We supply and hire machines to road-surfacing contractors, who must clear millings, chippings, dirt and light snow before they can lay, mark or open a road.
We need a ride-on, self-propelled road sweeper with a powered rotary brush and a driver's cab.

1. Volume is 150 a year. Aim for a works cost of EUR 60,000 and at most EUR 40,000 of new tooling.
2. We build municipal machines. We have sheet-metal, machining, welding, painting and assembly shops, and local suppliers of castings, forgings, mouldings, glass, heat treatment, plating, hydraulics and electrics.
3. Sweep a strip at least 1.8 m wide while throwing to either side, with the brush angled 25 degrees or more.
4. Use the brush rings our customers stock: 254 mm core, 813 mm across when new, 50.8 mm wide. Keep sweeping until they wear to 570 mm. A dressed brush must be exchangeable on site without hand tools; a sling is available.
5. Drive between jobs at 18 km/h on the level, with the brush 250 mm clear of the road and mechanically secured.
6. Inside turning radius 1.8 m or less. All wheels must stay on the ground with one rear wheel on a 100 mm step.
7. Fit a trailer bed 5.4 m long and 2.6 m wide, and doors 3.0 m high. Dry mass at most 2,800 kg.
8. Keep 300 mm clear under frame and tanks; axles and driveline are excepted.
9. Carry at least 400 L of water and wet the road over the whole brush width.
10. Work an eight-hour shift on one filling of energy.
11. Withstand a 3 kN rearward push anywhere along the brush, a 120 kg person on any platform, and a straight tow of 10 kN from the front.
12. Enclose one driver, with a view all round. The cab must hold a 12 kN sideways push at roof level.
13. Work outdoors at 0 to 40 °C, in dust, spray and flying stones.

# The design

**What the strip and the turning circle decide**

Forty-five rings of 50.8 mm make a 2,286 mm brush. Angled 30 degrees it clears 2,286 × cos 30 = 1,980 mm.

I first try the brush between the axles. Even the smallest brush allowed, 1,986 mm long at 25 degrees, takes 1,576 mm of length. With the tyres and their steering room that means a wheelbase of about 2.5 m. At 49 degrees of lock, the inner front tyre then turns at 2,500/tan 49 + 650 − 953 = 1,870 mm, over the limit. So the brush goes ahead of the cab. The wheelbase can be 2,180 mm and the radius is 1.59 m.

The space between the axles is left for water, the engine sits at the rear against the weight of the head, and the front axle drives. The rear axle steers.

**Power for a shift**

I assume half load, about 31 kW, for eight hours. Batteries for 250 kWh would weigh about 1.7 t and break the mass limit. A 63 kW diesel burns roughly 75 L in that time, and the welded tank's fuel side holds about 100 L.

The engine drives a variable piston pump for travel and a gear pump for steering, lift, swing and brush. Travel goes through a 46 cm³ motor, a 68:15 gearbox and a 39:11 axle, 16.07:1 in all. At 2,500 rpm a 718 mm tyre gives 21 km/h before slip.

**Keeping the brush level as it wears**

A single lifting boom would be cheaper. But even with 1,185 mm from its pivot to the brush it leans by 6 degrees between new bristles and 570 mm. Swung 25 degrees, the ends of the shortest brush would then stand about 44 mm above and below its middle. Four parallel arms, 500 mm between pins, keep the swing pivot upright.

They rise 14 degrees above level, which leaves 306 mm under the bristles, and drop 42 degrees, which serves bristles worn to 515 mm.

The 50.8 mm lift cylinder has a 28 mm rod and pulls 1,411 mm² × 10.3 MPa = 14.5 kN. At its worst angle that lifts 8.6 kN, against a head I estimate at 4 kN. When sweeping, a reducing valve keeps about 34 bar in the cylinder, so that some 1 kN rests on the bristles. A chain in a keyhole plate is to secure the raised head.

**A head that meets kerbs**

The frame is a 100 × 100 × 6 mm S355 tube. A 3 kN push at its right end bends it at 3,000 × 1,025/62,000 = 50 MPa beside the pivot gussets. It turns on a 50 mm pin in bronze bushes.

The swing cylinder starts close under the upper left arm. That is compact, but at one end of the swing its lever is only 68 mm: 20.9 kN × 0.068 m = 1.4 kN m. Reliefs at 140 bar let the head yield to a kerb.

**Changing the brush without tools**

The brush motor gives 300 cm³ × 17.2 MPa/2π = 821 N m. A splined hub drives two keys inside the core. If one key takes everything, it bears 6.9 kN on 750 mm², or 9 MPa.

A bolted far end would need spanners. Instead the idler arm hinges on an M16 bolt and is locked by a 16 mm hitch pin. With the cover raised and the pin drawn, the arm swings 147 degrees. Its 20 degree cone leaves the core, which then slides off. The spray pipe bars the way to the cover's lip, so two loops for the hands, cut from 12 mm plate, are welded to the cover's front, 600 mm apart.

**Four wheels on rough ground**

A rigid rear axle would lift a wheel on the 100 mm step. The box beam therefore rocks 4 degrees each way on one shaft: 2 × 838 × tan 4 = 117 mm. Bolted kingpins clamp hardened sleeves, on which the knuckles turn in bronze bushes.

**Water under the decks**

Welded steel tanks would need no mould, but they rust inside and have long seams. I choose rotationally moulded polyethylene. One mould serves both sides, because the same tank is turned round, and this suits the tooling aim. Each holds about 1,433 × 480 × 372 mm, so the pair carries 510 L.

Eight 80 degree nozzles spray ahead of the brush. Their widest spacing is 536 mm. Even with worn bristles each fan is about 690 mm wide at the road.

**Cab and platforms**

A canopy on two posts would not enclose the driver. The cab is welded from 50 × 50 × 3 mm S355 posts with deep head rails, and stands on four rubber mounts. If the corner posts alone share 12 kN, the longest bay, beside the windscreen, sees 3,000 × 1,059/2 on 7.8 cm³, or 204 MPa. The glass is flat and toughened. A pull loop in the door's own plane would stand 13 mm from the glass and take only the fingertips, so it reaches into the cab from the mid rail, with 64 mm behind it.

The decks are 5 mm sheet with folded skirts. A 1.2 kN person at the edge, spread over a metre, gives about 150 MPa.

**Making 150 without press dies**

Pressed hood and roof panels would use up the tooling money. Sheet is laser-cut and folded with an inside radius of 1.5 thicknesses; only the cover's long folds have 20 mm. The louvres of the cab's vents need a small forming tool. Frames are sawn hollow section, the lugs of axle and linkage are laser-cut 20 mm plate, most with drilled pivots, and pins and bushes are turned. Most welded assemblies are painted with fits and threads masked.

Engine, pumps, motors, gearbox, drive axle, wheels, cylinders, valves, glass, seat, lamps and fasteners are bought.

**Order of assembly**

Weld and paint the frames. Hang both axles and the driveline, then fit tanks and wheels. Lower in the engine, and add cooling, fuel tank and hood. Bolt on the finished cab. Pin on the lift plate and arms, and bolt on the towing eyes. Then pin on the head, complete with brush and cover. Connect, fill, bleed and test.

**Check against the brief**

The model that follows does not yet have the changes called for below. All of them hold up its release.

1. Cost: not costed. The single tank mould, folded sheet and catalogue units serve it, but works cost and tooling have to be worked out from suppliers' prices and shop hours.
2. Shop and suppliers: met; every process is in the list.
3. Strip: met, 1,980 mm at 30 degrees each way. The head also moves sideways, so the front wheel away from the throw runs on unswept road.
4. Rings and wear: met, down to 515 mm. Safe exchange: missed. It needs no tools, but the cover takes about 310 N to raise by its loops and has no spring. It lies right back only with the head straight. It needs gas springs that also hold it open with the head swung; their force and pivots have to be worked out.
5. Speed: to be tested. Clearance: to be measured. It is 306 mm on unloaded tyres; if the front ones alone sag 25 mm, the brush drops 25 × 3,818/2,180 = 44 mm and keeps 262 mm. Securing: missed; the keyhole plate is there, but the loose chain is still to be chosen. The head's 4 kN acts 485 mm ahead of the arms' pivots, but a chain hooked to an upper arm pulls only 150 mm above its pivot: 4 × 485/150 = 13 kN. Chain, keyhole plate and the hold on the head must be worked out for that and road shocks.
6. Turning: met, 1.59 m. Step: met, 117 mm. At full lock and rock a tyre clears the bumper by only 8 mm; the bumper must be cut back there if the largest tyre of this size needs more.
7. Size: met, 4.83 × 2.57 m, and 2.66 m to the air intake. Mass: met, about 2,500 kg.
8. Ground clearance: open. The tank cradle clears 335 mm at its bolt ends. I allow 25 mm for the sag of loaded tyres, which leaves it 335 − 25 = 310 mm; this must be measured with full tanks. In a tow the front eyes must hang below the front beam, so that their holes are open from behind and the rope starts low enough to pass the brush. Fixed there, they would reach down to 285 mm. So they are separate plates, bolted on with the eye up and turned down only for a tow.
9. Water: met, 510 L, with overlapping fans.
10. Shift: to be tested; the sum gives about ten hours.
11. Push: not shown. At one end of the swing a push on the brush's leading end opens the reliefs and turns the head back a few degrees. On the trailing end it drives the cylinder onto its stop with 3 × 1,275/68 = 56 kN. Boom, lugs and clevis bolts must be worked out for that, and the whole head is to be tested. Platforms: to be tested. Tow: to be tested. Each eye takes 5 kN, 138 mm below its two M12 bolts. That gives 5,000 × 138/4,610 = 150 MPa in the plate. Its edge bears 40 mm above the bolts, so each of them takes 5 × 178/40/2 = 11 kN. The rope has to pass close under the raised brush.
12. Enclosure: met, by roof, floor, panels, panes and a door. View: there is glass on all four sides, but the sight lines past hood, air cleaner and brush cover have to be drawn. Roof push: missed. The posts hold, but the 8 mm floor round the mounts is likely to yield, and the cab has no rollover certificate. Crossbars must carry that load from the mounts into the posts; once their section is worked out, the cab also needs a rollover test.
13. Weather: missed, as there is no heater for work at 0 °C. One fed by the engine's coolant, with a blower for the windscreen, must be added; its place, ducts and hoses have to be worked out. Heat: the cab has vents but no fan or cooler; what cab, engine and oil need at 40 °C has to be worked out. Dust, spray and flying stones: to be tested.

Other compromises:
- The lift, swing and steering cylinders have special strokes, 314, 237 and 273 mm. At full lift a clevis bolt passes an arm by 4 mm; welding tolerances and pin play must be added up against that.
- With full tanks and the head swung, a front tyre carries about 1,140 kg. In load range C, rated at 975 kg, it bears that only by an allowance for low speed, which the makers of tyre and rim have yet to confirm.
- The valve block and water pump are reached from below.
- The door has no check strap. It needs one with a catch that holds it open, to keep the wind from slamming it on a hand. How the strap passes the door's seal, and how it catches, have to be worked out.
- Large sheets must be deburred by hand.

design.py (build123d, millimetres) builds the pieces and their assembly, and ends with product, the parts list, where each made piece names the folder of its shop programs. Part 1 of 5:

FILE: design.py
"""Self-propelled road sweeper with a front brush. It travels toward -x; copy 1 of a pair is the left one (-y)."""
from itertools import pairwise
from math import acos, atan2, cos, degrees, dist, hypot, pi, radians, sin, tan

from build123d import *

X, Y, Z, ORIGIN = Vector(1, 0, 0), Vector(0, 1, 0), Vector(0, 0, 1), Vector(0, 0, 0)
SIDES, CUT = (-1, 1), Mode.SUBTRACT
BEND = 1.5  # inside radius of the folds, in thicknesses
LUG = 20  # plate of most lugs and arms
HEXAGON = {5: (8, 3.5, 4.7), 6: (10, 4, 5.2), 8: (13, 5.3, 6.8), 10: (16, 6.4, 8.4), 12: (18, 7.5, 10.8), 16: (24, 10, 14.8), 24: (36, 15, 21.5)}  # flats, head, nut
RIVET_NUT = {6: (9, 14), 8: (11, 16)}  # hole and length; they give threads to sheet and tube walls
M6_SEAT, M8_SEAT = (d for d, _ in RIVET_NUT.values())
NIPPLE, SPRING_PIN = 6, (5, 36)  # the thread of the grease nipples; a cross pin's diameter and length

# Chassis
DECK_L, DECK_Y, DECK_Z, DECK_T = 3080, 940, 820, 5
SKIRT = [(0, 460), (12, 460), (165, 765), (645, 765), (720, 615), (2210, 615), (2280, 765), (2935, 765), (3005, 615), (DECK_L, 615)]
FRONT_T, FRONT_Z, FRONT_TOP, TOE, TOE_Z = 15, 400, 930, 125, 455
RAIL_W, RAIL_H, RAIL_Y = 80, 160, 387
RAIL_TOP, RAIL_IN, RAIL_OUT = DECK_Z - DECK_T, RAIL_Y - RAIL_W / 2, RAIL_Y + RAIL_W / 2
RAIL_Z, BUMPER_Y, BUMPER_H, EYE_Y = RAIL_TOP - RAIL_H, DECK_Y - 13, 200, 810
TOW_EYE, TOW_BOLT_Y = (345, 440), 45  # the middle between a front eye's two bolts, and half their spacing
PEDESTAL_X, PEDESTAL_Y, PEDESTAL_H, CAB_MOUNT_H = (75, 1270), 351, 100, 20
CAB_MOUNT_HOLE, CAB_SLEEVE_D, CAB_SLEEVE_END, SNUBBER_T = 36, 22, -21, 4  # the two-part mounts, from the pedestal's top
HOSE_HOLE, HOSE_HOLE_D = (-174, 875), 80
HOSE_SAG = 340  # the hoses hang in a bight under the cab, which pays out through that hole as the brush drops and swings
FRONT_BEAM_Z = (460, 750)  # behind the pivots of the lift arms
PAD_T, BEARER_X, BEARER_W, BEARER_BOLT_Y, SLEEVE_D = 20, (1250, 1850), 80, 315, 20
BEARER_Y, RUNNER_L, RUNNER_W, RUNNER_H = 805, 1210, 80, 30  # a runner on the bearers' ends carries each tank's outer wall
WATER_X, WATER_Y, WATER_Z, WATER_W, WATER_H, WATER_WALL = 1457, 682, 405, 500, 392, 10
NECK_Y, NECK_TOP, CAP_D, OUTLET_H = 756, 864, 172, 40
NECK_D, NECK_PITCH, NECK_THREAD, MOUTH_D = 137, 4, 25, 117.4  # the filler's thread and its length, and the hole in the tank
WATER_STOP, WATER_PAD = 813, 500  # from the tank's middle
TREAD_Y, TREADS = (650, 812), {"Front": (32, 1300), "Rear": (1610, 1440)}  # anti-slip strips: start, length

# Running gear
FRONT_AXLE_X, WHEELBASE, TYRE_R, TRACK_Y = 418, 2180, 359, 838
REAR_AXLE_X = FRONT_AXLE_X + WHEELBASE
STUDS = PolarLocations(139.7 / 2, 5).local_locations  # five studs 1/2-20 on a 5.5 inch circle
AXLE_D, U_BOLT_Y, U_BOLT_LEG, PINION_FLANGE, AXLE_TEETH = 76, 65, 95, 244, (11, 39)
SHAFT_BOLTS = PolarLocations(42, 4).local_locations
BEAM_Z, BEAM_W, BEAM_H, BEAM_Y, HANGER_X, ROCK = 380, 100, 150, 530, 75, 4
HANGER_FOOT, WEB_L, WEB_UP = 45, 260, 18  # a web joins the two hangers along each slanted edge, and meets the rail WEB_UP above its underside
KING_Y, KNUCKLE, KNUCKLE_FACE, STEER, STEER_Z = 650, 70, 65, (-38, 49), 335  # STEER: the right wheel at the two locks
KING_D, KING_SEAT, THRUST_T, KING_FLOAT = 35, 42, 3, 0.4  # bore, seat and flange of the knuckle's bushes
KNUCKLE_H = BEAM_H - 2 * THRUST_T - KING_FLOAT
STUB_D, STUB_SUNK, STUB_Z, STUB_PITCH = 50, 38, TYRE_R - BEAM_Z + KNUCKLE_H / 2, 1.5  # the stub's socket in the knuckle, and its thread
HUB_BACK, HUB_FRONT, HUB_FLOAT, HUB_SEAT, HUB_NUT_H, HUB_PIN = -60, 45, 0.1, 42, 19, 72  # the stub's seat ends short of the bearing, so that the nut sets the float
KNUCKLE_NIPPLE, SLEEVE_NIPPLE = (KNUCKLE / 2, 0, 90), (24.15, 0, HANGER_X + 62)
TIE_EYE, RAM_EYE, RAM_BASE = (-200, 45), (197, 22), (170, -50)  # eyes from the kingpin, inboard; base from the beam's middle
TIE_Y, BALL_W, BALL_UP, ROD_END = KING_Y - TIE_EYE[1], 21, 6, 45  # BALL_UP lifts the jam nut clear of the arm
MODULE, PINION_TEETH, WHEEL_TEETH, SHIFT, BACKLASH, GEAR_W = 4, 15, 68, 0.3, 0.2, 38
CENTRES = MODULE * (PINION_TEETH + WHEEL_TEETH) / 2
GEARBOX_X, CASE_T, CASE_WALL, CASE_ROOM, CROSS_Z, MOUNT_BOLT_Y = 1040, 25, 10, 60, 735, 120
SAE_B_PILOT, SAE_B_BOLT, SAE_B_SHAFT, SAE_B_KEY = 101.6, 73, 22.2, 6.35  # SAE B two-bolt flange, 7/8 inch keyed shaft
SAE_B_SHOULDER, SAE_B_END = 11, 71  # the long shaft of SAE J744, from the flange
JOURNAL, CASE_END = 40, CASE_ROOM + 15  # the gearbox's shafts, and where they end in its case
CASE_TAPS = [Pos(s * x, y, -CASE_T) for x, y in ((SAE_B_BOLT, CENTRES), (MOUNT_BOLT_Y, CROSS_Z - TYRE_R)) for s in SIDES]
SHAFT_D, KEY_W, KEY_H, KEY_L, KEY_SUNK, KEYWAY = 32, 10, 8, 32, 5, 3.3  # keys DIN 6885 A 10 x 8
YOKE, YOKE_L = -40, 105  # where the drive shaft begins on the output shaft, and how far it grips
YOKE_KEY, IDLER_KEY = (-93, SHAFT_D, 90), (26, SHAFT_D, KEY_L)  # place, shaft's diameter, length
VALVE_Y, PUMP_Y, UNIT_BOLT = -150, 180, 85  # valve block and water pump on the cross member
HORN_Y, SIGNAL_BOLT, SIGNAL_T = 255, 60, 4  # the horn hangs under the cross member, the reversing alarm under the bumper

# Lift, swing and brush
PIN_D, PIN_HOLE, PIN_Y, WASHER_T, CAP_T, CAP_BOLT = 38, 38.3, 251, 5, 35, 38
ARM_X, ARM_Z, ARM_L, ARM_Y, BOSS_L = -50, (710, 460), 500, 211, 29
LIFT, SWEEP = (-42, 14), -21.5  # new bristles reach the road just under SWEEP, worn ones (515 across) at the lower end
PLATE_Y, PLATE_X = 200, ARM_X - ARM_L - PIN_D / 2  # the lift plate's edge and back
LIFT_TOP, LIFT_EYE, TOWER_Y, TOWER_PIN_D, FLAG_T, FLAG_SCREW = (-50, 1105), (-520, 590), 75, 24, 6, (0, -28)
PIVOT_X, PIVOT_Z, PIVOT_D, PIVOT_TUBE_D, BUSH_D, PIVOT_SPAN, KEEPER = -665, 585, 50, 90, 60, 280, 45
SWING_BASE, SWING_EYE, SWING_Z, SWING = (-485, -237), (-680, -790), 622, 30
SWING_BLOCK, SWING_ENDS = 63, ((45, 88), (372, 420))  # the square ends of that cylinder, and where they lie from its base pin
CLEVIS, EYE, PISTON, BORE_START, PORT_H = 40, 16.2, 25, 55, 43  # a clevis fills the shoulder of a screw 16 x 40 to ISO 7379
BOSS_NIPPLE, TUBE_NIPPLE = (32, 0, 18), (PIVOT_TUBE_D / 2, 0, 70)
BRUSH_X, BRUSH_Z, BRUSH_D, WAFERS, WAFER_W, CORE_D = -1235, 592, 813, 45, 50.8, 254
BRUSH_Y = WAFERS * WAFER_W / 2
WAFER_RING, WAFER_WALL, TUFT_ROWS, TUFTS, TUFT_T = 134, 3.5, 4, 40, 3  # a catalogue wafer 10 x 32 inch: its ring's inner radius and wall, and its tufts
CORE_BORE, CORE_COLLAR_D, CORE_COLLAR_W, CORE_KEY = 245, 278, 16, (20, 6, 125)  # collars keep the wafers on; keys inside take the drive
CORE_Y, COLLAR_SCREWS = BRUSH_Y + CORE_COLLAR_W, PolarLocations(CORE_COLLAR_D / 2, 4, 45).local_locations
BOOM, BOOM_Y, CHEEK_T, ARM_T = 100, 1225, 8, 12  # the brush frame's square tube, and the plates of its end arms
BOOM_X = PIVOT_X - PIVOT_TUBE_D / 2 - BOOM / 2
BOOM_REACH, BOOM_END, FORK_PLAY = BOOM_X - BRUSH_X, 1200, 2  # the right end is short, to let the idler arm swing round it
ARM_PIVOT_Y, HITCH_Y, HITCH_L, BOOM_SLEEVE_D = 1065, 1135, 140, 25
BOOM_SLEEVE = BOOM + FORK_PLAY - 0.5  # the fork turns on the sleeves, clear of the tube
CAN_D, CAN_T, CAN_Y, CAN_L, MOTOR_RING_T = 168, 8, 1060, 220, 15
CAN_NOTCH = (70, 145, 150, CAN_L)  # from and to in degrees, and along the can
CAN_WINDOW = (-27, 27, 118, 162)  # for the hoses
SAE_A_PILOT, SAE_A_BOLTS = 82.55, PolarLocations(106.4 / 2, 4, 45).local_locations  # SAE A four-bolt flange
HUB_Y, HUB_L, DRUM_D, DRUM_BORE, DRUM_L = 980, 50, CORE_BORE - 1, 230, 174
DRIVE_BAR, WAFER_NOTCH = 6, 14  # the wafers' notches pass a square bar with a 3 mm stitch weld on each side
IDLER_Y, HUB_FLANGE_D, HUB_FLANGE_T, BOSS_D = 1119, 300, 6, 64
CONE_L, CONE_BORE, CONE_ANGLE = 40, 200, 20  # the idler's cone leaves the core as its arm swings
DRUM_SLOT, DRUM_SLOT_END = CORE_KEY[0] + 1, -24
SPLINE_TEETH, SPLINE_BORE, SPLINE_D = 14, 27.6, 31.8  # SAE 1 1/4 inch 14-tooth spline, with straight flanks
FLANGE_BOLTS = GridLocations(102, 102, 2, 2).local_locations  # flange bearing UCF208-24
COVER = [(423, 112), (419, 197), (257, 365), (23, 460), (-271, 365), (-433, 108)]  # from the brush's axis, back to front
STAY = [(345, 250), (175, 80), (70, 80), (-305, 276)]
COVER_Y, COVER_T, RIB_T, REST = 1180, 2, 5, (125, 80)
COVER_CLEAR, COVER_OPEN = 50, 100  # raised far enough for the idler arm to pass, and laid back on its stops
COVER_R = 20  # inside radius of the cover's long folds
HINGE_Y, HINGE_UP, HINGE_POST_T, BARREL_D, BARREL_L, HINGE_BORE = 815, 63, 20, 30, 80, 12.5  # HINGE_UP: the axis, from the cover's edge
LEAF_T, LEAF_SPAN, LEAF_KNUCKLE_D, LEAF_KNUCKLE_L, LEAF_W = 8, (-50, 26), 32, 25, 131  # the span: below and above the axis
COVER_BEAM = (25, 60, 46)  # the tube behind the hinges: depth, height, and its middle from the cover's edge
COVER_HANDLE = (300, 180)  # from the cover's middle, and up its front from the spray pipe
PIPE_D, PIPE_OFF, PIPE_UP, PIPE_START, PIPE_L, NOZZLE_PITCH, TAB_Y, TAB_T = 21.3, 52, 18, 15, 1125, 268, (320, 960), 6  # 1/2 inch pipe
PIPE_WALL, PIPE_PITCH, PIPE_THREAD, NOZZLE_HOLE = 2.8, 1.814, 20, 8
NOZZLES = [k * NOZZLE_PITCH - PIPE_START for k in range(1, 5)]

# Cab: u runs back along a side from the foot of the front post, w up
CAB_X, CAB_Y, CAB_Z, CAB_L, CAB_H, TAPER, LEAN = 25, 483, 832, 1336, 1640, 2.3, 6
POST, SILL, B_POST_U, WAIST_W, HEAD_W, SCUTTLE_W, CAB_T = 50, 120, 740, 700, 1465, 360, 3
HEAD_H = CAB_H - HEAD_W  # the head rails run up to the roof and close the cab
POST_R = 6  # the corners of the posts
SCREEN_LEAD = (380, 1610, 14)  # the holes by which the marker lamps' leads pass the screen rail
FLOOR_Z, FLOOR_T = DECK_Z + PEDESTAL_H + CAB_MOUNT_H, 8
BACK_X = CAB_X + CAB_L + 1
ROOF_X, ROOF_Y, ROOF_H, MARKER_U, CLIP_U, ROOF_HOLE = (-278, 1380), 23, 123, -205, 605, 42  # ROOF_Y: overhang at the sides
DOOR_T, DOOR_GAP, DOOR_RAIL_W, DOOR_RAIL_H, DOOR_HINGE_W, KNUCKLE_OUT = 30, 8, 670, 150, (545, 1235), 21
DOOR_U, DOOR_W = B_POST_U - DOOR_GAP - POST / 2, (SILL + DOOR_GAP + POST / 2, HEAD_W - DOOR_GAP - POST / 2)  # centre lines
DOOR_SCREW_W, DOOR_SCREW_U, WINDOW_SCREW_U = (480, 820, 1230), (225, 540), (815, 1261)
SCREEN_SCREW_Y, SCREEN_SCREW_W, BACK_SCREW_Y = 405, (SCUTTLE_W + POST / 2, 920, HEAD_W + 20), 450
WINDOW_SCREW_W = (WAIST_W + 25, HEAD_W + 20)
SEAL_T, SQUEEZE, GLASS_T, PANE_TAB_T, LATCH_THROW = 4, 1, 5, 12, 16
DOOR_LATCH_U, RELEASE_HOLE = 30, 28  # the latch's pin comes through the door, to open it from outside
STRIKER_H, WIPER_HOLE = 56, 20
WIPER = (48, 132)  # the ends of its sweep; it parks at the second
VENT_U, VENT_W, LOUVRE, LOUVRE_PITCH, LOUVRES, VENT_T = 1030, 215, (120, 20, 8), (145, 32), (2, 4), 1.5
VENT = (158, 82)  # half its length and height
GRAB_W, MIRROR_W, MIRROR_H, MIRROR_OUT, MIRROR_HEAD = 715, 1306, 194, 72, (120, 360, 28)  # MIRROR_H: half the loop; MIRROR_OUT: the head's middle, from the pivots
MIRROR_PIVOT, MIRROR_TURN, MIRROR_ROD, MIRROR_EYE_D, MIRROR_LUG_T = 22, 40, 14, 24, 12  # the pivots stand off the post's corner, and the loop is turned back from there
GRAB = [(0, -285), (90, -285), (90, 285), (0, 285)], 20, 35  # corners, diameter, bend radius
MIRROR_LOOP = [(MIRROR_EYE_D / 2, -MIRROR_H), (148, -MIRROR_H), (148, MIRROR_H), (MIRROR_EYE_D / 2, MIRROR_H)], MIRROR_ROD, 35
HANDLE = [(-65, 0), (-65, 70), (65, 70), (65, 0)], 12, 20
CONSOLE, CONSOLE_Y = [(378, 0), (378, 627), (95, 792), (0, 0.4)], 140  # its side, from the front foot
CONSOLE_X, COLUMN, GAUGES = 105, 60, [(-y, x) for y in (180, 255) for x in (-85, 0, 85)]
SEAT_X, SEAT_RISE, SEAT_BOLTS, STAND_BOLTS = 960, 190, (380, 190), (420, 320)
FLOOR_HOLE, CONSOLE_HOLE = (CONSOLE_X + 200, 0, 80), (90, 45, 40)  # for hoses and leads
PANEL_Z, PANEL_SCREWS = 350, [(s * 100, z) for s in SIDES for z in (-110, 110)]  # the switch panel on the console's back
THROTTLE, THROTTLE_D, THROTTLE_L = (85, 560), 18, 60  # above that panel: its place, thread and length inside
CONTROLS = {"Joystick": (900, 370), "Brake pedal": (330, 260), "Parking lever": (1000, -330)}
ARMREST_X, ARMREST_Y, ARMREST_Z, ARMREST_R = (-200, 223), (-185, 75), (490, 673), 175  # the control console, from the foot of the joystick's post
LEVER_X, ARMREST_SCREWS = -60, [(x, y) for x in (-90, 150) for y in (-45, 45)]

# Engine bay: from the deck at the front of the fuel and oil tank
HOOD_X, HOOD_Y, HOOD_H, SLOPE, BACK_LEAN = 1385, 535, 840, 3.3, 5
TANK_L, TANK_T, TANK_FLOOR, TANK_BACK, FILLER = 555, 4, 410, 495, (218, 400)
SPIGOTS = {"Fuel": (12, [(130, -200), (380, -200)]), "Oil": (38, [(130, 200), (380, 280)]), "Leak": (16, [(300, 90)])}  # diameter; feed and return
DRAIN, DRAIN_H, FILLER_D, FILLER_H, FILLER_PITCH = (440, 420), 15, 70, 35, 2  # drains and the fillers' thread
DRAIN_SEAL_T = 1.5
SENDER, SENDER_BOLTS = (115, -72), PolarLocations(27, 5).local_locations  # SAE five-hole flange, evenly spaced
CLEANOUT, CLEANOUT_PITCH = (205, 300), (98, 95)
CLEANOUT_BOLTS = [(CLEANOUT[0] + i * CLEANOUT_PITCH[0], CLEANOUT[1] + j * CLEANOUT_PITCH[1]) for i in range(-1, 2) for j in range(-2, 3) if i or abs(j) == 2]
HOOD_START, HOOD_T, HOOD_SKIRT, PANEL_T = 514, 2, 702, 3
FOOT_Y, TANK_FOOT_X, PANEL_FOOT_X = 498, (65, 485), (1365, 1595)
TOP_BOLTS, SIDE_BOLT_X, SIDE_BOLT_Z = [(535, y) for y in (-500, 0, 500)], (538, 1191, 1600), 720
GRILLE_BOLTS = [(s * 455, w) for s in SIDES for w in (80, 640)]
HOOD_HINGE_X, HOOD_HINGE_Z, HOOD_HINGE_L, HOOD_HINGE_BOLT = 563, 355, 680, (-27, 280)
LATCH, LATCH_SCREWS = (1105, 322), GridLocations(124, 94, 2, 2).local_locations
ENGINE_X, CRANK_Z, ENGINE_FEET, ISOLATOR_H, ISOLATOR_STUD = 665, 180, (765, 1265), 40, 18
RADIATOR_X, RADIATOR_Y, RADIATOR_BOLT_X, RADIATOR_BOLT_Z = 1555, 423, 1521, (130, 580)
RADIATOR_CAP_X, STUB_L = RADIATOR_X - 48, 35  # the filler stands through the hood behind the air cleaner
COOLANT = [(32, (590, 110, 380), (-95, 220, 620)), (38, (630, 170, 40), (-95, 290, 90))]  # top and bottom hose: bore, stub on the engine, stub on the radiator
BATTERY_X, BATTERY_Y, BATTERY, STRAP_BOLT = 1015, -432, (330, 173, 220), 180  # BCI group 31
AIR_Y, AIR_Z, INLET_X, STACK_X, BAND_X, BAND_FOOT, BAND_BOLT_Y = -175, 960, 1125, 1323, (1405, 1525), 835, 55
INLET_D, INLET_Z, STACK_D, STACK_Z = 76.2, (640, 885), 101.6, (1160, 1745)
ELBOW = (STACK_X - INLET_X - 95, INLET_Z[1] - AIR_Z - 35)  # its ends, from its corner
TAIL_LAMP, SIDE_LAMP = (355, 722), (1590, 624)


def sind(angle):
    return sin(radians(angle))


def cosd(angle):
    return cos(radians(angle))


def tand(angle):
    return tan(radians(angle))


# Places
def aim(at, way, x_dir=None):
    """A place whose z axis points along way."""
    return Plane(origin=at, x_dir=x_dir, z_dir=way).location


def both(*points):
    return [Pos(x, s * y, z) for s in SIDES for x, y, z in points]


def outward(*points):
    return [aim((x, s * y, z), s * Y, X) for s in SIDES for x, y, z in points]


def side(s, u, out, w):
    """A place on the cab's left or right side, which closes in toward the front."""
    return Pos(CAB_X, s * CAB_Y, CAB_Z) * Rot(0, 0, s * TAPER) * Pos(u, s * out, w)


def lean_u(offset, w):
    """Where a line that lies offset behind the cab's leaning front crosses the height w."""
    return offset / cosd(LEAN) - w * tand(LEAN)


def cab_y(x, out=-POST):
    """Half the cab's width at x, inside its posts unless out is given."""
    return CAB_Y + out / cosd(TAPER) + (x - CAB_X) * tand(TAPER)


def screen_y(w):
    return cab_y(CAB_X + (2 + POST / 2) * cosd(LEAN) - w * sind(LEAN))


def hood_z(x):
    return HOOD_H - x * tand(SLOPE)


def turned(point, about, angle):
    return tuple((Vector(point) - Vector(about)).rotate(Axis.Z, angle) + Vector(about))[:2]


SCREEN = Pos(CAB_X, 0, CAB_Z) * Rot(0, -LEAN, 0)
HOOD, HEAD = Pos(HOOD_X, 0, DECK_Z), Pos(BRUSH_X, 0, BRUSH_Z)
TOP, BACK = Pos(0, 0, HOOD_H) * Rot(0, SLOPE, 0), Pos(DECK_L - HOOD_X, 0, 0) * Rot(0, -BACK_LEAN, 0)
TOP_HOLES = [aim((x, y, hood_z(x)), Plane(TOP).z_dir) for x, y in TOP_BOLTS + [(RADIATOR_BOLT_X, s * RADIATOR_Y) for s in SIDES]]
HANGER_SLOPE = degrees(atan2(RAIL_Z - BEAM_Z + HANGER_FOOT, RAIL_IN - HANGER_FOOT))
DASH_SLOPE = degrees(atan2(CONSOLE[2][1] - CONSOLE[1][1], CONSOLE[1][0] - CONSOLE[2][0]))
DASH = Pos(CONSOLE[1][0], 0, CONSOLE[1][1]) * Rot(0, DASH_SLOPE, 0)
LIP_LEAN = degrees(atan2(COVER[-2][0] - COVER[-1][0], COVER[-2][1] - COVER[-1][1]))

SPRAY = HEAD * Pos(COVER[-1][0], 0, COVER[-1][1]) * Rot(0, LIP_LEAN, 0) * Pos(-PIPE_OFF, 0, PIPE_UP)
COVER_BACK = Pos(COVER[0][0], 0, COVER[0][1]) * Rot(0, degrees(atan2(COVER[1][0] - COVER[0][0], COVER[1][1] - COVER[0][1])), 0)
HINGE = COVER_BACK * Pos(LEAF_T + LEAF_KNUCKLE_D / 2, 0, HINGE_UP)
IDLER_HEEL = (BOOM / 2 - 5, BOOM_Y - ARM_PIVOT_Y)  # the rear end of the idler arm's web, from its pivot; opened, it meets the boom
IDLER_OPEN = degrees(atan2(*IDLER_HEEL[::-1]) + acos(BOOM / 2 / hypot(*IDLER_HEEL)))
SCREEN_RAIL_W = (CAB_H - 6 - (POST - 4) * sind(LEAN)) / cosd(LEAN) + 6 - HEAD_H / 2  # its middle: the rounded rear corner meets the roof
DOOR_FRONT = [(lean_u(POST + DOOR_GAP + POST / 2, w), w) for w in DOOR_W]
CONSOLE_BACK = CONSOLE[1][0] - CAB_T * sind(DASH_SLOPE)
DOOR_RAIL_U = lean_u(2 * POST + DOOR_GAP, DOOR_RAIL_W)

# Each cylinder: its base pin, its rod's pin as drawn, and that pin at the two ends of the travel
STEER_PIN = (RAM_EYE[0], KING_Y - RAM_EYE[1])

RAMS = {"Lift": (LIFT_TOP, LIFT_EYE, [(LIFT_EYE[0] + ARM_L * (1 - cosd(a)), LIFT_EYE[1] + ARM_L * sind(a)) for a in LIFT]),
        "Swing": (SWING_BASE, SWING_EYE, [turned(SWING_EYE, (PIVOT_X, 0), s * SWING) for s in SIDES]),
        "Steering": (RAM_BASE, STEER_PIN, [turned(STEER_PIN, (0, KING_Y), a) for a in STEER])}


def ram_lengths(name):
    """Pin to pin: shut, as drawn, and open."""
    base, eye, ends = RAMS[name]
    return sorted(dist(base, p) for p in (eye, *ends))


def stroke(name):
    return ram_lengths(name)[2] - ram_lengths(name)[0]


def ram_ports(name):
    return BORE_START + 15, BORE_START + stroke(name) + PISTON - 10


# Panes: the outline of the seal, and the screws
PANES = {
    "Windscreen": ([(-448, 361), (448, 361), (448, 1515), (-448, 1515)],
                   [(s * SCREEN_SCREW_Y, w) for s in SIDES for w in SCREEN_SCREW_W] + [(0, SCREEN_SCREW_W[2])]),
    "Rear window": ([(-510, 690), (510, 690), (510, 1515), (-510, 1515)], [(s * BACK_SCREW_Y, w) for s in SIDES for w in WINDOW_SCREW_W]),
    "Side window": ([(-284, 690), (284, 690), (284, 1515), (-284, 1515)],
                    [(u - sum(WINDOW_SCREW_U) / 2, w) for u in WINDOW_SCREW_U for w in WINDOW_SCREW_W]),
    **{name: ([(lean_u(36, 106), 106), (back, 106), (back, 1480), (lean_u(36, 1480), 1480)],
              [(u, DOOR_W[0]) for u in DOOR_SCREW_U] + [(DOOR_U, w) for w in DOOR_SCREW_W] + [(lean_u(POST + DOOR_GAP + POST / 2, w), w) for w in DOOR_SCREW_W])
       for name, back in (("Door glass", DOOR_U + 24), ("Right window", B_POST_U + 13))}}


# Outlines: lists of corners (x, y) or (x, y, radius)
def rect(x0, x1, y0, y1, r=0):
    return [(x0, y0, r), (x1, y0, r), (x1, y1, r), (x0, y1, r)]


def symmetric(half):
    return half + [(-x, *rest) for x, *rest in reversed(half)]


def beside(points, d):
    """The line that runs d to the left of points."""
    points = [Vector(p) for p in points]
    normals = [Z.cross(b - a).normalized() for a, b in pairwise(points)]
    return [tuple(p + (m + n) * d / (1 + m.dot(n)))[:2] for p, m, n in zip(points, normals[:1] + normals, normals + normals[-1:])]


def inset(points, d, r):
    return [(*p, r) for p in beside([points[-1], *points, points[0]], d)[1:-1]]


def folds(points, t, r=0):
    """The section of a folded sheet that lies to the left of points."""
    r = r or BEND * t
    left = [(Vector(b) - Vector(a)).cross(Vector(c) - Vector(b)).Z > 0 for a, b, c in zip(points, points[1:], points[2:])]
    near = [0, *[r + t * k for k in left], 0]
    far = [0, *[r + t * (not k) for k in left], 0]
    return [(*p, q) for p, q in zip(points, near)] + [(*p, q) for p, q in zip(beside(points, t), far)][::-1]


def face(outline, plane=Plane.XY, holes=()):
    with BuildSketch(plane) as sketch:
        Polygon(*[p[:2] for p in outline], align=None)
        for corner in outline:
            if corner[2:] and corner[2]:
                fillet(sketch.vertices().sort_by_distance(corner[:2])[0], corner[2])
        for x, y, d in holes:
            with Locations((x, y)):
                Circle(d / 2, mode=CUT)
    return sketch.sketch


# Features, each added to the part that is being built
def slab(plane, outline, t, holes=(), mode=Mode.ADD):
    """A sketch with round holes (x, y, diameter), extruded from its plane."""
    extrude(face(outline, plane, holes), t, dir=plane.z_dir, mode=mode)


def plate(plane, outline, t, holes=(), mode=Mode.ADD):
    """The same, extruded to both sides."""
    slab(plane.offset(-t / 2), outline, t, holes, mode)


def block(x0, x1, y0, y1, z0, z1, r=0, mode=Mode.ADD):
    slab(Plane.XY.offset(z0), rect(x0, x1, y0, y1, r), z1 - z0, mode=mode)


def rod(d, at, way, length, mode=Mode.ADD):
    with Locations(aim(at, way)):
        Cylinder(d / 2, length, align=(Align.CENTER, Align.CENTER, Align.MIN), mode=mode)


def hole(d, at, way, depth):
    rod(d, at, way, depth, CUT)


def spun(profile):
    """Revolves (radius, z) about the z axis."""
    revolve(face(profile, Plane.XZ), Axis.Z)


def ring(d, bore, z0, z1):
    spun(rect(bore / 2, d / 2, z0, z1))


def box_tube(length, w, h, wall, start=0, end=0):
    """Hollow section along x, w wide in y and h high in z, with mitred ends."""
    plane, a, b = Plane.YZ.offset(-h), h / 2 * tand(start), h / 2 * tand(end)
    slab(plane, rect(-w / 2, w / 2, -h / 2, h / 2, 2 * wall), length + 2 * h)
    slab(plane, rect(wall - w / 2, w / 2 - wall, wall - h / 2, h / 2 - wall, wall), length + 2 * h, mode=CUT)
    plate(Plane.XZ, [(-2 * a, -h), (length - 2 * b, -h), (length + 2 * b, h), (2 * a, h)], 2 * w, mode=Mode.INTERSECT)


def pin(d, z0, z1):
    spun([(0, z0), (d / 2 - 1, z0), (d / 2, z0 + 1), (d / 2, z1 - 1), (d / 2 - 1, z1), (0, z1)])


def flange(plane, a, b, angle, t, corners):
    """Folds a leaf off the edge a-b of a sheet on plane, from b through corners back to a; returns the leaf's plane."""
    a, b = (Vector(p).project_to_plane(plane) for p in (a, b))
    up, along = plane.z_dir, (b - a).normalized()
    centre = a + up * (t + BEND * t if angle > 0 else -BEND * t)
    axis = Axis(centre, along if angle > 0 else -along)
    revolve(face(rect(0, (b - a).length, 0, t), Plane(a, along, along.cross(up))), axis, abs(angle))
    spin = Axis(ORIGIN, axis.direction)
    leaf = Plane(centre + (a - centre).rotate(spin, abs(angle)), along, up.rotate(spin, abs(angle)))
    slab(leaf, [(0, 0), ((b - a).length, 0)] + [tuple(leaf.to_local_coords(Vector(p)))[:2] for p in corners], t)
    return leaf


def bent(points, d, r, bore=0):
    """Rod or hose along points (x, z)."""
    with BuildLine(Plane.XZ) as path:
        FilletPolyline(*points, radius=r)
    with BuildSketch(Plane(path.line @ 0, z_dir=path.line % 0)) as section:
        Circle(d / 2)
        if bore:
            Circle(bore / 2, mode=CUT)
    sweep(section.sketch, path.line)


def keyseat(z, d, length):
    with BuildSketch(Plane.YZ.offset(d / 2 - KEY_SUNK)) as seat:
        with Locations((0, z)):
            SlotOverall(length, KEY_W, rotation=90)
    extrude(seat.sketch, KEY_H, mode=CUT)


def keyway(bore, w, z0, z1):
    """On the +x side of a bore."""
    block(0, bore / 2 + KEYWAY, -w / 2, w / 2, z0, z1, mode=CUT)


def spline(play=0):
    pitch, root, tip = 360 / SPLINE_TEETH, SPLINE_BORE / 2 - 0.2, SPLINE_D / 2 - play
    return [turned((r, 0), (0, 0), pitch * (k + share) - degrees(play / r) * (1 if share > 0 else -1))
            for k in range(SPLINE_TEETH) for r, share in ((root, -0.35), (tip, -0.15), (tip, 0.15), (root, 0.35))]


def teeth(count, shift):
    """An involute spur gear in the middle of the case, with a tooth on +x."""
    r = MODULE * count / 2
    base, tip, root = r * cosd(20), r + MODULE * (1 + shift), r - MODULE * (1.25 - shift)
    start = max(base, root)

    def half(radius):
        roll = acos(min(1, base / radius))
        return degrees((pi / 2 + 2 * shift * tand(20)) / count - BACKLASH / 2 / r + tand(20) - radians(20) - tan(roll) + roll)

    with BuildSketch() as tooth:
        with BuildLine():
            flanks = [[turned((q, 0), (0, 0), s * half(q)) for q in (start + (tip - start) * k / 5 for k in range(6))] for s in SIDES]
            for flank in flanks:
                Spline(*flank)
            ThreePointArc(flanks[0][-1], (tip, 0), flanks[1][-1])
            Polyline(flanks[0][0], *[turned((root - 1, 0), (0, 0), s * half(start)) for s in SIDES], flanks[1][0])
        make_face()
    with BuildSketch() as wheel:
        Circle(root)
        with PolarLocations(0, count):
            add(tooth.sketch)
    extrude(Pos(0, 0, (CASE_ROOM - GEAR_W) / 2) * wheel.sketch, GEAR_W)


def case_outline(grow):
    """Round the gear wheel and the pinion."""
    big, small = 144 + grow, 58 + grow
    slant = degrees(acos((big - small) / CENTRES))
    low, high = (big * sind(slant), big * cosd(slant)), (small * sind(slant), CENTRES + small * cosd(slant))
    with BuildSketch() as sketch:
        with BuildLine():
            ThreePointArc((-low[0], low[1]), (0, -big), low)
            Line(low, high)
            ThreePointArc(high, (0, CENTRES + small), (-high[0], high[1]))
            Line((-high[0], high[1]), (-low[0], low[1]))
        make_face()
    return sketch.sketch


# Chassis
def make_rail():
    with BuildPart() as part:
        box_tube(DECK_L - RAIL_W - FRONT_T, RAIL_W, RAIL_H, 6)
        hole(M8_SEAT, (HOOD_X + RADIATOR_BOLT_X - FRONT_T, 0, RAIL_H / 2), -Z, 6)
    return part.part


def make_front_plate():
    """With tapped holes for the towing eyes, and the hole that the hoses pass."""
    with BuildPart() as part:
        half = [(RAIL_OUT, FRONT_Z), (RAIL_OUT, RAIL_TOP), (RAIL_IN, RAIL_TOP),
                (RAIL_IN, DECK_Z), (2 * PEDESTAL_Y - RAIL_OUT, DECK_Z), (2 * PEDESTAL_Y - RAIL_OUT, FRONT_TOP)]
        slab(Plane.YZ, [(y, z - FRONT_Z, *r) for y, z, *r in symmetric(half)], FRONT_T,
             [(s * (TOW_EYE[0] + k * TOW_BOLT_Y), TOW_EYE[1] - FRONT_Z, 12) for s in SIDES for k in SIDES] + [(HOSE_HOLE[0], HOSE_HOLE[1] - FRONT_Z, HOSE_HOLE_D)])
    return part.part


def make_tow_eye():
    """Bolted on with its eye up, clear of the ground; for a tow it is turned down."""
    with BuildPart() as part:
        slab(Plane.YZ, symmetric([(75, -40), (75, 155, 70)]), FRONT_T, [(0, 80, 80)] + [(s * TOW_BOLT_Y, 0, 13.5) for s in SIDES])
    return part.part


def make_bumper():
    with BuildPart() as part:
        box_tube(2 * BUMPER_Y, RAIL_W, BUMPER_H, 5)
        for s in SIDES:
            hole(M8_SEAT, (BUMPER_Y + s * SIGNAL_BOLT, 0, -BUMPER_H / 2), Z, 5)
    return part.part


def make_rear_eye():
    with BuildPart() as part:
        plate(Plane.YZ, symmetric([(75, 0), (75, -135, 70)]), FRONT_T, [(0, -60, 80)])
    return part.part


def make_cross_member():
    with BuildPart() as part:
        box_tube(2 * RAIL_IN, RAIL_W, RAIL_W, 5)
        for s in SIDES:
            hole(SLEEVE_D + 0.2, (RAIL_IN + s * MOUNT_BOLT_Y, -RAIL_W / 2, 0), Y, RAIL_W)
            for y in (VALVE_Y, PUMP_Y):
                hole(M8_SEAT, (RAIL_IN + y + s * UNIT_BOLT, 0, RAIL_W / 2), -Z, 5)
            hole(M8_SEAT, (RAIL_IN + HORN_Y + s * SIGNAL_BOLT, 0, -RAIL_W / 2), Z, 5)
    return part.part


def make_deck(s):
    with BuildPart() as part:
        edge, top = DECK_Y - (BEND + 1) * DECK_T, Plane.XY.offset(-DECK_T)
        holes = [(x, FOOT_Y, M8_SEAT) for x in TANK_FOOT_X + PANEL_FOOT_X]
        holes += [(RADIATOR_BOLT_X, RAIL_Y, 9), (RADIATOR_BOLT_X, 2 * RADIATOR_Y - RAIL_Y, M8_SEAT), (WATER_X - HOOD_X, NECK_Y, 205)]
        slab(top, rect(0, DECK_L, s * RAIL_IN, s * edge), DECK_T, [(HOOD_X + x, s * y, d) for x, y, d in holes])
        flange(top, *[(0, s * edge, 0), (DECK_L, s * edge, 0)][::s], -90, DECK_T, [(x, 0, z - DECK_Z) for x, z in SKIRT][::-s])
    return part.part


def make_apron():
    with BuildPart() as part:
        w, h = DECK_Y - DECK_T - RAIL_OUT, RAIL_TOP - TOE_Z
        plate(Plane.XZ, folds([(-TOE, 0), (DECK_T, 0), (DECK_T, h)], DECK_T), w)
        slab(Plane.XY, rect(-TOE, TOE, -w / 2, w / 2, 45), h, mode=Mode.INTERSECT)
        plate(Plane.YZ, symmetric([(w / 2, 0), (w / 2, h, 8)]), 2 * TOE, mode=Mode.INTERSECT)
    return part.part


def make_pedestal():
    with BuildPart() as part:
        length = 2 * (RAIL_OUT - PEDESTAL_Y)
        box_tube(length, 2 * PEDESTAL_X[0], PEDESTAL_H, 6)
        hole(CAB_MOUNT_HOLE, (length / 2, 0, PEDESTAL_H / 2), -Z, 6)
    return part.part


def make_hanger_post():
    with BuildPart() as part:
        box_tube(RAIL_Z - WATER_Z - PAD_T, RAIL_W, RAIL_W, 5)
    return part.part


def make_front_strut():
    with BuildPart() as part:
        box_tube(RAIL_Z - FRONT_Z - 10, RAIL_W, RAIL_W, 5)
    return part.part


def make_front_beam():
    with BuildPart() as part:
        box_tube(2 * RAIL_IN, RAIL_W, RAIL_W, 5)
    return part.part


def make_tank_stop():
    with BuildPart() as part:
        plate(Plane.YZ, symmetric([(100, 0), (100, -65, 15)]), CHEEK_T)
    return part.part


def make_axle_pad():
    with BuildPart() as part:
        slab(Plane.XY, rect(-75, 75, -95, 95, 10), PAD_T, [(a * (AXLE_D / 2 + 8), b * U_BOLT_Y, 17.5) for a in SIDES for b in SIDES])
    return part.part


def make_bearer_foot():
    with BuildPart() as part:
        slab(Plane.XY, rect(-55, 55, -100, 43, 10), PAD_T, [(0, BEARER_BOLT_Y - RAIL_Y, 13.5)])
    return part.part


def make_tank_bearer():
    with BuildPart() as part:
        box_tube(2 * BEARER_Y, BEARER_W, POST, 5)
        for s in SIDES:
            hole(SLEEVE_D + 0.2, (BEARER_Y + s * BEARER_BOLT_Y, 0, POST / 2), -Z, POST)
    return part.part


def make_tank_runner():
    with BuildPart() as part:
        box_tube(RUNNER_L, RUNNER_W, RUNNER_H, 3)
    return part.part


def make_crush_sleeve(length):
    """Takes the bolt's squeeze off a hollow section."""
    with BuildPart() as part:
        ring(SLEEVE_D, 13, -length, 0)
    return part.part


def make_axle_hanger():
    with BuildPart() as part:
        top = RAIL_Z - BEAM_Z
        plate(Plane.YZ, symmetric([(HANGER_FOOT, -HANGER_FOOT, 40), (RAIL_IN, top), (RAIL_IN, top + 90)]), FRONT_T, [(0, 0, PIN_HOLE)])
    return part.part


def make_hanger_web():
    """Takes the rear wheels' fore-and-aft blows from the hangers to a rail."""
    with BuildPart() as part:
        slab(Plane.XY, rect(-HANGER_X, HANGER_X, -WEB_L, 0), CHEEK_T)
    return part.part


def make_axle_stop():
    with BuildPart() as part:
        box_tube(RAIL_Z - BEAM_Z - BEAM_H / 2 / cosd(ROCK) - RAIL_OUT * tand(ROCK), RAIL_W, RAIL_W, 5)
    return part.part


def make_lift_tower():
    with BuildPart() as part:
        plate(Plane.XZ, [(50, -345), (50, FRONT_TOP - LIFT_TOP[1]), (35, -160), (35, 50, 15), (-40, 50, 15), (-40, -250), (20, -345)], LUG, [(0, 0, TOWER_PIN_D + 0.5), (*FLAG_SCREW, 8)])
    return part.part


def make_pivot_mount():
    with BuildPart() as part:
        plate(Plane.XZ, rect(0.5, -ARM_X, -55, 55), LUG, [(0, 0, PIN_D)])
        for s in SIDES:
            hole(10, Z * s * CAP_BOLT, X, 33)
    return part.part


def make_pivot_cap():
    with BuildPart() as part:
        plate(Plane.XZ, [(-0.5, -55), (-0.5, 55), (-CAP_T, 55, 6), (-CAP_T, -55, 6)], LUG, [(0, 0, PIN_D)])
        for s in SIDES:
            hole(11, Z * s * CAP_BOLT, -X, CAP_T)
    return part.part


def make_keyhole_plate():
    """Takes a chain, which is carried loose, to secure the raised brush."""
    with BuildPart() as part:
        plate(Plane.XZ, folds([(-105, 0), (0, 0), (0, 70)], 10), 85)
        slab(Plane.XY, rect(-90, -65, -5, 5), 10, mode=CUT)
        hole(26, (-62, 0, 0), Z, 10)
    return part.part


def make_water_tank(hollow=True):
    with BuildPart() as part:
        for t, mode in [(0, Mode.ADD), (WATER_WALL, CUT)][:1 + hollow]:
            with BuildPart(mode=mode) as skin:
                plate(Plane.XZ, inset(symmetric([(636, 0), (819, WATER_H)]), t, 0), WATER_W - 2 * t)
                fillet(skin.edges(), 25 - t)
        if hollow:
            hole(MOUTH_D, (0, NECK_Y - WATER_Y, WATER_H), -Z, WATER_WALL)
            hole(20, (0, -WATER_W / 2, OUTLET_H), Y, WATER_WALL)
    return part.part


# Steering axle
def make_axle_beam():
    with BuildPart() as part:
        box_tube(2 * BEAM_Y, BEAM_W, BEAM_H, 8)
        hole(48.5, (BEAM_Y, -BEAM_W / 2, 0), Y, BEAM_W)
    return part.part


def make_axle_sleeve():
    with BuildPart() as part:
        ring(48.3, PIN_HOLE, 0, 2 * HANGER_X - 2)
        hole(NIPPLE, SLEEVE_NIPPLE, -X, 10)
    return part.part


def make_axle_pin():
    with BuildPart() as part:
        length = 2 * (HANGER_X + FRONT_T)
        pin(PIN_D, 0, length)
        hole(12, ORIGIN, Z, 32)
        hole(12, Z * length, -Z, 32)
    return part.part


def make_king_lug():
    with BuildPart() as part:
        slab(Plane.XY, symmetric([(36, -190), (36, 36, 34)]), LUG, [(0, 0, 24.5)])
    return part.part


def make_knuckle():
    """The stub is set into a socket in its +y face."""
    with BuildPart() as part:
        slab(Plane.XY, rect(-KNUCKLE / 2, KNUCKLE / 2, -KNUCKLE / 2, KNUCKLE_FACE), KNUCKLE_H, [(0, 0, KING_SEAT)])
        hole(STUB_D, (0, KNUCKLE_FACE, STUB_Z), -Y, STUB_SUNK)
        hole(NIPPLE, KNUCKLE_NIPPLE, -X, KNUCKLE / 2)
    return part.part


def make_king_bush():
    """Its flange is the thrust bearing."""
    with BuildPart() as part:
        bore, seat = KING_D / 2, KING_SEAT / 2 + 0.03
        spun([(bore, -35), (seat - 1, -35), (seat, -33), (seat, 0), (30, 0), (30, THRUST_T), (bore, THRUST_T)])
    return part.part

def make_king_sleeve():
    """The kingpin clamps it between the lugs, and the bushes turn on it."""
    with BuildPart() as part:
        ring(KING_D - 0.1, 25, 0, BEAM_H)
    return part.part


def make_stub_axle():
    """z = 0 is the wheel's face; the end is threaded M24 x 1.5 and drilled for the nut's pin."""
    with BuildPart() as part:
        root, r, shoulder = KING_Y + KNUCKLE_FACE - STUB_SUNK - TRACK_Y, STUB_D / 2, HUB_BACK - HUB_FLOAT / 2
        spun([(0, root), (r - 2, root), (r, root + 2), (r, shoulder), (22.5, shoulder), (22.5, 0), (20, 0), (20, HUB_SEAT), (12, HUB_SEAT), (12, 80), (10, 82), (0, 82)])
        hole(SPRING_PIN[0], (-r, 0, HUB_PIN), X, STUB_D)
    return part.part


def make_steering_arm(ram=False):
    """A fork round three sides of the knuckle, with y inboard; it is cranked to clear the beam at full lock. The right one also takes the cylinder."""
    with BuildPart() as part:
        (x, y), (u, v), half, prong = TIE_EYE, RAM_EYE, KNUCKLE / 2 + 0.2, KNUCKLE_FACE - 10
        fork = [(-62, -prong), (-half, -prong), (-half, KNUCKLE / 2), (half, KNUCKLE / 2), (half, -prong), (62, -prong)]
        rear = [(u + 28, v - 28, 22), (u + 28, v + 22, 20), (u - 7, v + 30, 18), (u - 47, v - 6, 30)]
        front = [(-112, 22, 30), (x + 4, y + 35, 20), (x - 36, y - 2, 20), (-150, -20, 60)]
        plate(Plane.XY, fork + rear * ram + [(62, 70, 20), (-62, 70, 20)] + front, LUG, [(x, y, EYE)] + [(u, v, EYE)] * ram)
    return part.part


def make_ram_bracket():
    with BuildPart() as part:
        x, y = RAM_BASE
        plate(Plane.XY, [(BEAM_W / 2, y - 200), (x + 28, y - 28, 24), (x + 28, y + 28, 24), (x - 24, y + 28, 20), (BEAM_W / 2, y - 70)], LUG, [(x, y, EYE)])
    return part.part


def make_tie_rod():
    with BuildPart() as part:
        length = 2 * (TIE_Y - ROD_END)
        rod(32, ORIGIN, Z, length)
        hole(16, ORIGIN, Z, 35)
        hole(16, Z * length, -Z, 35)
    return part.part


# Lift linkage
def make_lift_pin():
    with BuildPart() as part:
        pin(PIN_D, -PIN_Y, PIN_Y)
        for s in SIDES:
            hole(12, Z * s * PIN_Y, -s * Z, 32)
    return part.part


def make_pin_washer():
    with BuildPart() as part:
        ring(48, 13.5, 0, WASHER_T)
    return part.part


def make_tower_pin():
    with BuildPart() as part:
        pin(TOWER_PIN_D, -2 * TOWER_Y - LUG - 4, FLAG_T + 6)
    return part.part


def make_pin_flag():
    with BuildPart() as part:
        slab(Plane.XY, rect(-20, 20, -42, 20, 4), FLAG_T, [(0, 0, TOWER_PIN_D + 0.3), (*FLAG_SCREW, 9)])
    return part.part

def make_lift_arm():
    with BuildPart() as part:
        with BuildSketch(Plane.XZ):
            SlotCenterToCenter(ARM_L, 80)
            with GridLocations(ARM_L, 0, 2, 1):
                Circle(25.2, mode=CUT)
            with GridLocations(ARM_L / 4, 0, 3, 1):
                Circle(13.5 / 2, mode=CUT)
        extrude(amount=LUG / 2, both=True)
    return part.part


def make_arm_boss():
    with BuildPart() as part:
        bore = PIN_HOLE / 2
        spun([(bore, -LUG), (24, -LUG), (25, 1 - LUG), (25, 0), (32, 0), (32, BOSS_L - 2), (30, BOSS_L), (bore, BOSS_L)])
        hole(NIPPLE, BOSS_NIPPLE, -X, 20)
    return part.part


def make_lift_plate():
    with BuildPart() as part:
        slab(Plane.YZ.offset(-LUG), rect(-PLATE_Y, PLATE_Y, -180, 180), LUG)
    return part.part


def make_pivot_lug():
    with BuildPart() as part:
        root = PLATE_X - LUG - PIVOT_X
        plate(Plane.XY, [(root, -100), (root, 100), (-10, 100), (-68, 35), (-68, -35), (-10, -100)], LUG, [(0, 0, PIVOT_D + 0.3), (-KEEPER, 0, 10)])
    return part.part


def make_lift_lug():
    with BuildPart() as part:
        root = PLATE_X - LIFT_EYE[0]
        plate(Plane.XZ, [(root, -60), (28, -22, 22), (28, 28, 24), (root, 40)], LUG, [(0, 0, EYE)])
    return part.part


def make_swing_ear():
    with BuildPart() as part:
        root = PLATE_X - SWING_BASE[0]
        plate(Plane.XY, [(root, 150), (root, 36), (-12, -25, 20), (25, -25, 22), (25, 20, 24)], LUG, [(0, 0, EYE)])
    return part.part


def make_main_pin():
    with BuildPart() as part:
        pin(PIVOT_D, -PIVOT_SPAN - 2 * LUG - 6, 14)
    return part.part


def make_pin_keeper():
    with BuildPart() as part:
        slab(Plane.XY, [(-KEEPER - 18, -16, 10), (0, -38, 10), (38, -38, 25), (38, 38, 25), (0, 38, 10), (-KEEPER - 18, 16, 10)], CHEEK_T,
             [(0, 0, PIVOT_D + 0.3), (-KEEPER, 0, 11)])
    return part.part


# Brush frame
def make_boom():
    with BuildPart() as part:
        box_tube(BOOM_Y + BOOM_END, BOOM, BOOM, 6)
        for y in (ARM_PIVOT_Y, HITCH_Y):
            hole(BOOM_SLEEVE_D + 0.2, (BOOM_Y + y, 0, BOOM / 2), -Z, BOOM)
    return part.part


def make_boom_sleeve():
    """One bears the idler arm's pivot bolt, the other its hitch pin."""
    with BuildPart() as part:
        ring(BOOM_SLEEVE_D, EYE, -BOOM_SLEEVE, 0)
    return part.part


def make_pivot_tube():
    with BuildPart() as part:
        length = PIVOT_SPAN - 11
        ring(PIVOT_TUBE_D, BUSH_D - 6, 0, length)
        hole(BUSH_D, ORIGIN, Z, 48)
        hole(BUSH_D, Z * length, -Z, 48)
        hole(NIPPLE, TUBE_NIPPLE, -X, 30)
    return part.part


def make_pivot_bush():
    with BuildPart() as part:
        bore, seat = PIVOT_D / 2 + 0.1, BUSH_D / 2 + 0.04
        spun([(bore, -45), (seat - 1, -45), (seat, -43), (seat, 0), (40, 0), (40, 5), (bore, 5)])
    return part.part


def make_pivot_gusset():
    with BuildPart() as part:
        back = -PIVOT_TUBE_D / 2
        slab(Plane.XY, [(back - 80, -200), (back - 10, -200), (62, -40, 40), (62, 40, 40), (back - 10, 200), (back - 80, 200)], CHEEK_T, [(0, 0, PIVOT_TUBE_D + 0.4)])
    return part.part


def make_swing_lug():
    with BuildPart() as part:
        root = BOOM_X + BOOM / 2 - SWING_EYE[0]
        plate(Plane.XY, [(root, -90), (28, -24, 22), (28, 28, 24), (root, 28)], LUG, [(0, 0, EYE)])
    return part.part


def make_bracket_foot():
    """Lifts the bracket clear of the swing cylinder."""
    with BuildPart() as part:
        slab(Plane.XY, rect(-25, 25, -29, 29, 3), LUG)
    return part.part


def make_hose_bracket():
    with BuildPart() as part:
        slab(Plane.XY, rect(-20, 200, -29, 29, 8), 10, [(125, 0, 10)])
        block(147, 182, -15, 15, 0, 10, 5, CUT)
    return part.part


def make_arm_cheek():
    """From the boom's end toward the brush's axis; on the left its tip is welded to the motor can."""
    with BuildPart() as part:
        tip = ((CAN_D / 2) ** 2 - (BOOM / 2) ** 2) ** 0.5 - BOOM_REACH
        plate(Plane.XY, [(BOOM / 2 - 2, -185), (BOOM / 2 - 2, 40, 35), (tip, 40), (tip, -55), (-BOOM / 2, -55, 35), (-BOOM / 2, -185)], CHEEK_T,
              [(0, y - BOOM_Y, EYE) for y in (ARM_PIVOT_Y, HITCH_Y)])
    return part.part


def make_motor_arm():
    with BuildPart() as part:
        plate(Plane.XZ, rect(0, BOOM_REACH + BOOM / 2 - 5, -BOOM / 2, BOOM / 2), ARM_T, [(0, 0, CAN_D)])
    return part.part


def make_idler_arm():
    """With the hitch pin drawn it swings out and back, and the core slides off."""
    with BuildPart() as part:
        end, h = BOOM_REACH + IDLER_HEEL[0], BOOM / 2
        plate(Plane.XZ, [(-67, -67, 10), (67, -67), (67, -h - FORK_PLAY), (end, -h - FORK_PLAY), (end, h), (67, h), (67, 67), (-67, 67, 10)], ARM_T,
              [(0, 0, 50)] + [(p.position.X, p.position.Y, 13.5) for p in FLANGE_BOLTS])
    return part.part


def make_motor_can():
    """Rolled, with its seam on -x."""
    with BuildPart() as part:
        ring(CAN_D, CAN_D - 2 * CAN_T, 0, CAN_L)
        for start, end, *span in (CAN_NOTCH, CAN_WINDOW):
            revolve(face(rect(0, CAN_D, *span), Plane.XZ).rotate(Axis.Z, start), Axis.Z, end - start, mode=CUT)
    return part.part


def make_motor_ring():
    with BuildPart() as part:
        ring(CAN_D + 14, SAE_A_PILOT + 0.3, 0, MOTOR_RING_T)
        for p in SAE_A_BOLTS:
            hole(11, p.position, Z, MOTOR_RING_T)
    return part.part


def make_hinge_post():
    """The leaf of the opened cover lies on its top."""
    with BuildPart() as part:
        leaf_tip = HINGE * Rot(0, COVER_OPEN, 0) * Pos(-LEAF_KNUCKLE_D / 2, 0, LEAF_SPAN[1])
        block(0, HINGE_POST_T, -BARREL_L / 2, BARREL_L / 2, 0, leaf_tip.position.Z - BOOM / 2)
    return part.part


def make_hinge_barrel():
    with BuildPart() as part:
        ring(BARREL_D, HINGE_BORE, -BARREL_L / 2, BARREL_L / 2)
    return part.part


def make_cover_rest():
    """Its top flares outward, to guide the closing cover."""
    with BuildPart() as part:
        plate(Plane.YZ, folds([(20, 65), (0, 35), (0, BOOM / 2 + CHEEK_T - REST[1])], RIB_T), 60)
        hole(11, ORIGIN, Y, RIB_T)
    return part.part


# Brush
def make_brush_core():
    with BuildPart() as part:
        ring(CORE_D, CORE_BORE, -CORE_Y, CORE_Y)
        for s in SIDES:
            for p in COLLAR_SCREWS:
                hole(6, p.position + Z * s * (CORE_Y - CORE_COLLAR_W / 2), -p.position, 25)
    return part.part


def make_core_collar():
    with BuildPart() as part:
        ring(CORE_COLLAR_D, CORE_D + 1, -CORE_COLLAR_W / 2, CORE_COLLAR_W / 2)
        for p in COLLAR_SCREWS:
            hole(6.6, p.position, -p.position, 25)
    return part.part


def make_core_key():
    """Inside the core; it enters a slot of the hub's drum."""
    with BuildPart() as part:
        w, h, length = CORE_KEY
        block(-h, 0, -w / 2, w / 2, -length, 0)
    return part.part


def make_drive_bar():
    """Drives the wafers."""
    with BuildPart() as part:
        block(0, DRIVE_BAR, -DRIVE_BAR / 2, DRIVE_BAR / 2, -BRUSH_Y, BRUSH_Y)
    return part.part


def make_hub_flange():
    with BuildPart() as part:
        ring(HUB_FLANGE_D, 195, 0, HUB_FLANGE_T)
    return part.part


def make_idler_disc():
    with BuildPart() as part:
        ring(HUB_FLANGE_D, BOSS_D + 0.4, 0, HUB_FLANGE_T)
    return part.part


def make_idler_cone():
    with BuildPart() as part:
        r = CORE_BORE / 2 - 0.2
        spun([(CONE_BORE / 2, -CONE_L), (r - CONE_L * tand(CONE_ANGLE), -CONE_L), (r, 0), (CONE_BORE / 2, 0)])
    return part.part


def make_hub_drum():
    """Turned to centre the core, with a lead-in and two slots for its keys."""
    with BuildPart() as part:
        r = DRUM_D / 2
        spun([(DRUM_BORE / 2, -DRUM_L), (r - 3, -DRUM_L), (r, 10 - DRUM_L), (r, 0), (DRUM_BORE / 2, 0)])
        with BuildSketch(Plane.YZ):
            with Locations((0, DRUM_SLOT_END - DRUM_L / 2)):
                SlotCenterToCenter(DRUM_L, DRUM_SLOT, rotation=90)
        extrude(amount=r, both=True, mode=CUT)
    return part.part
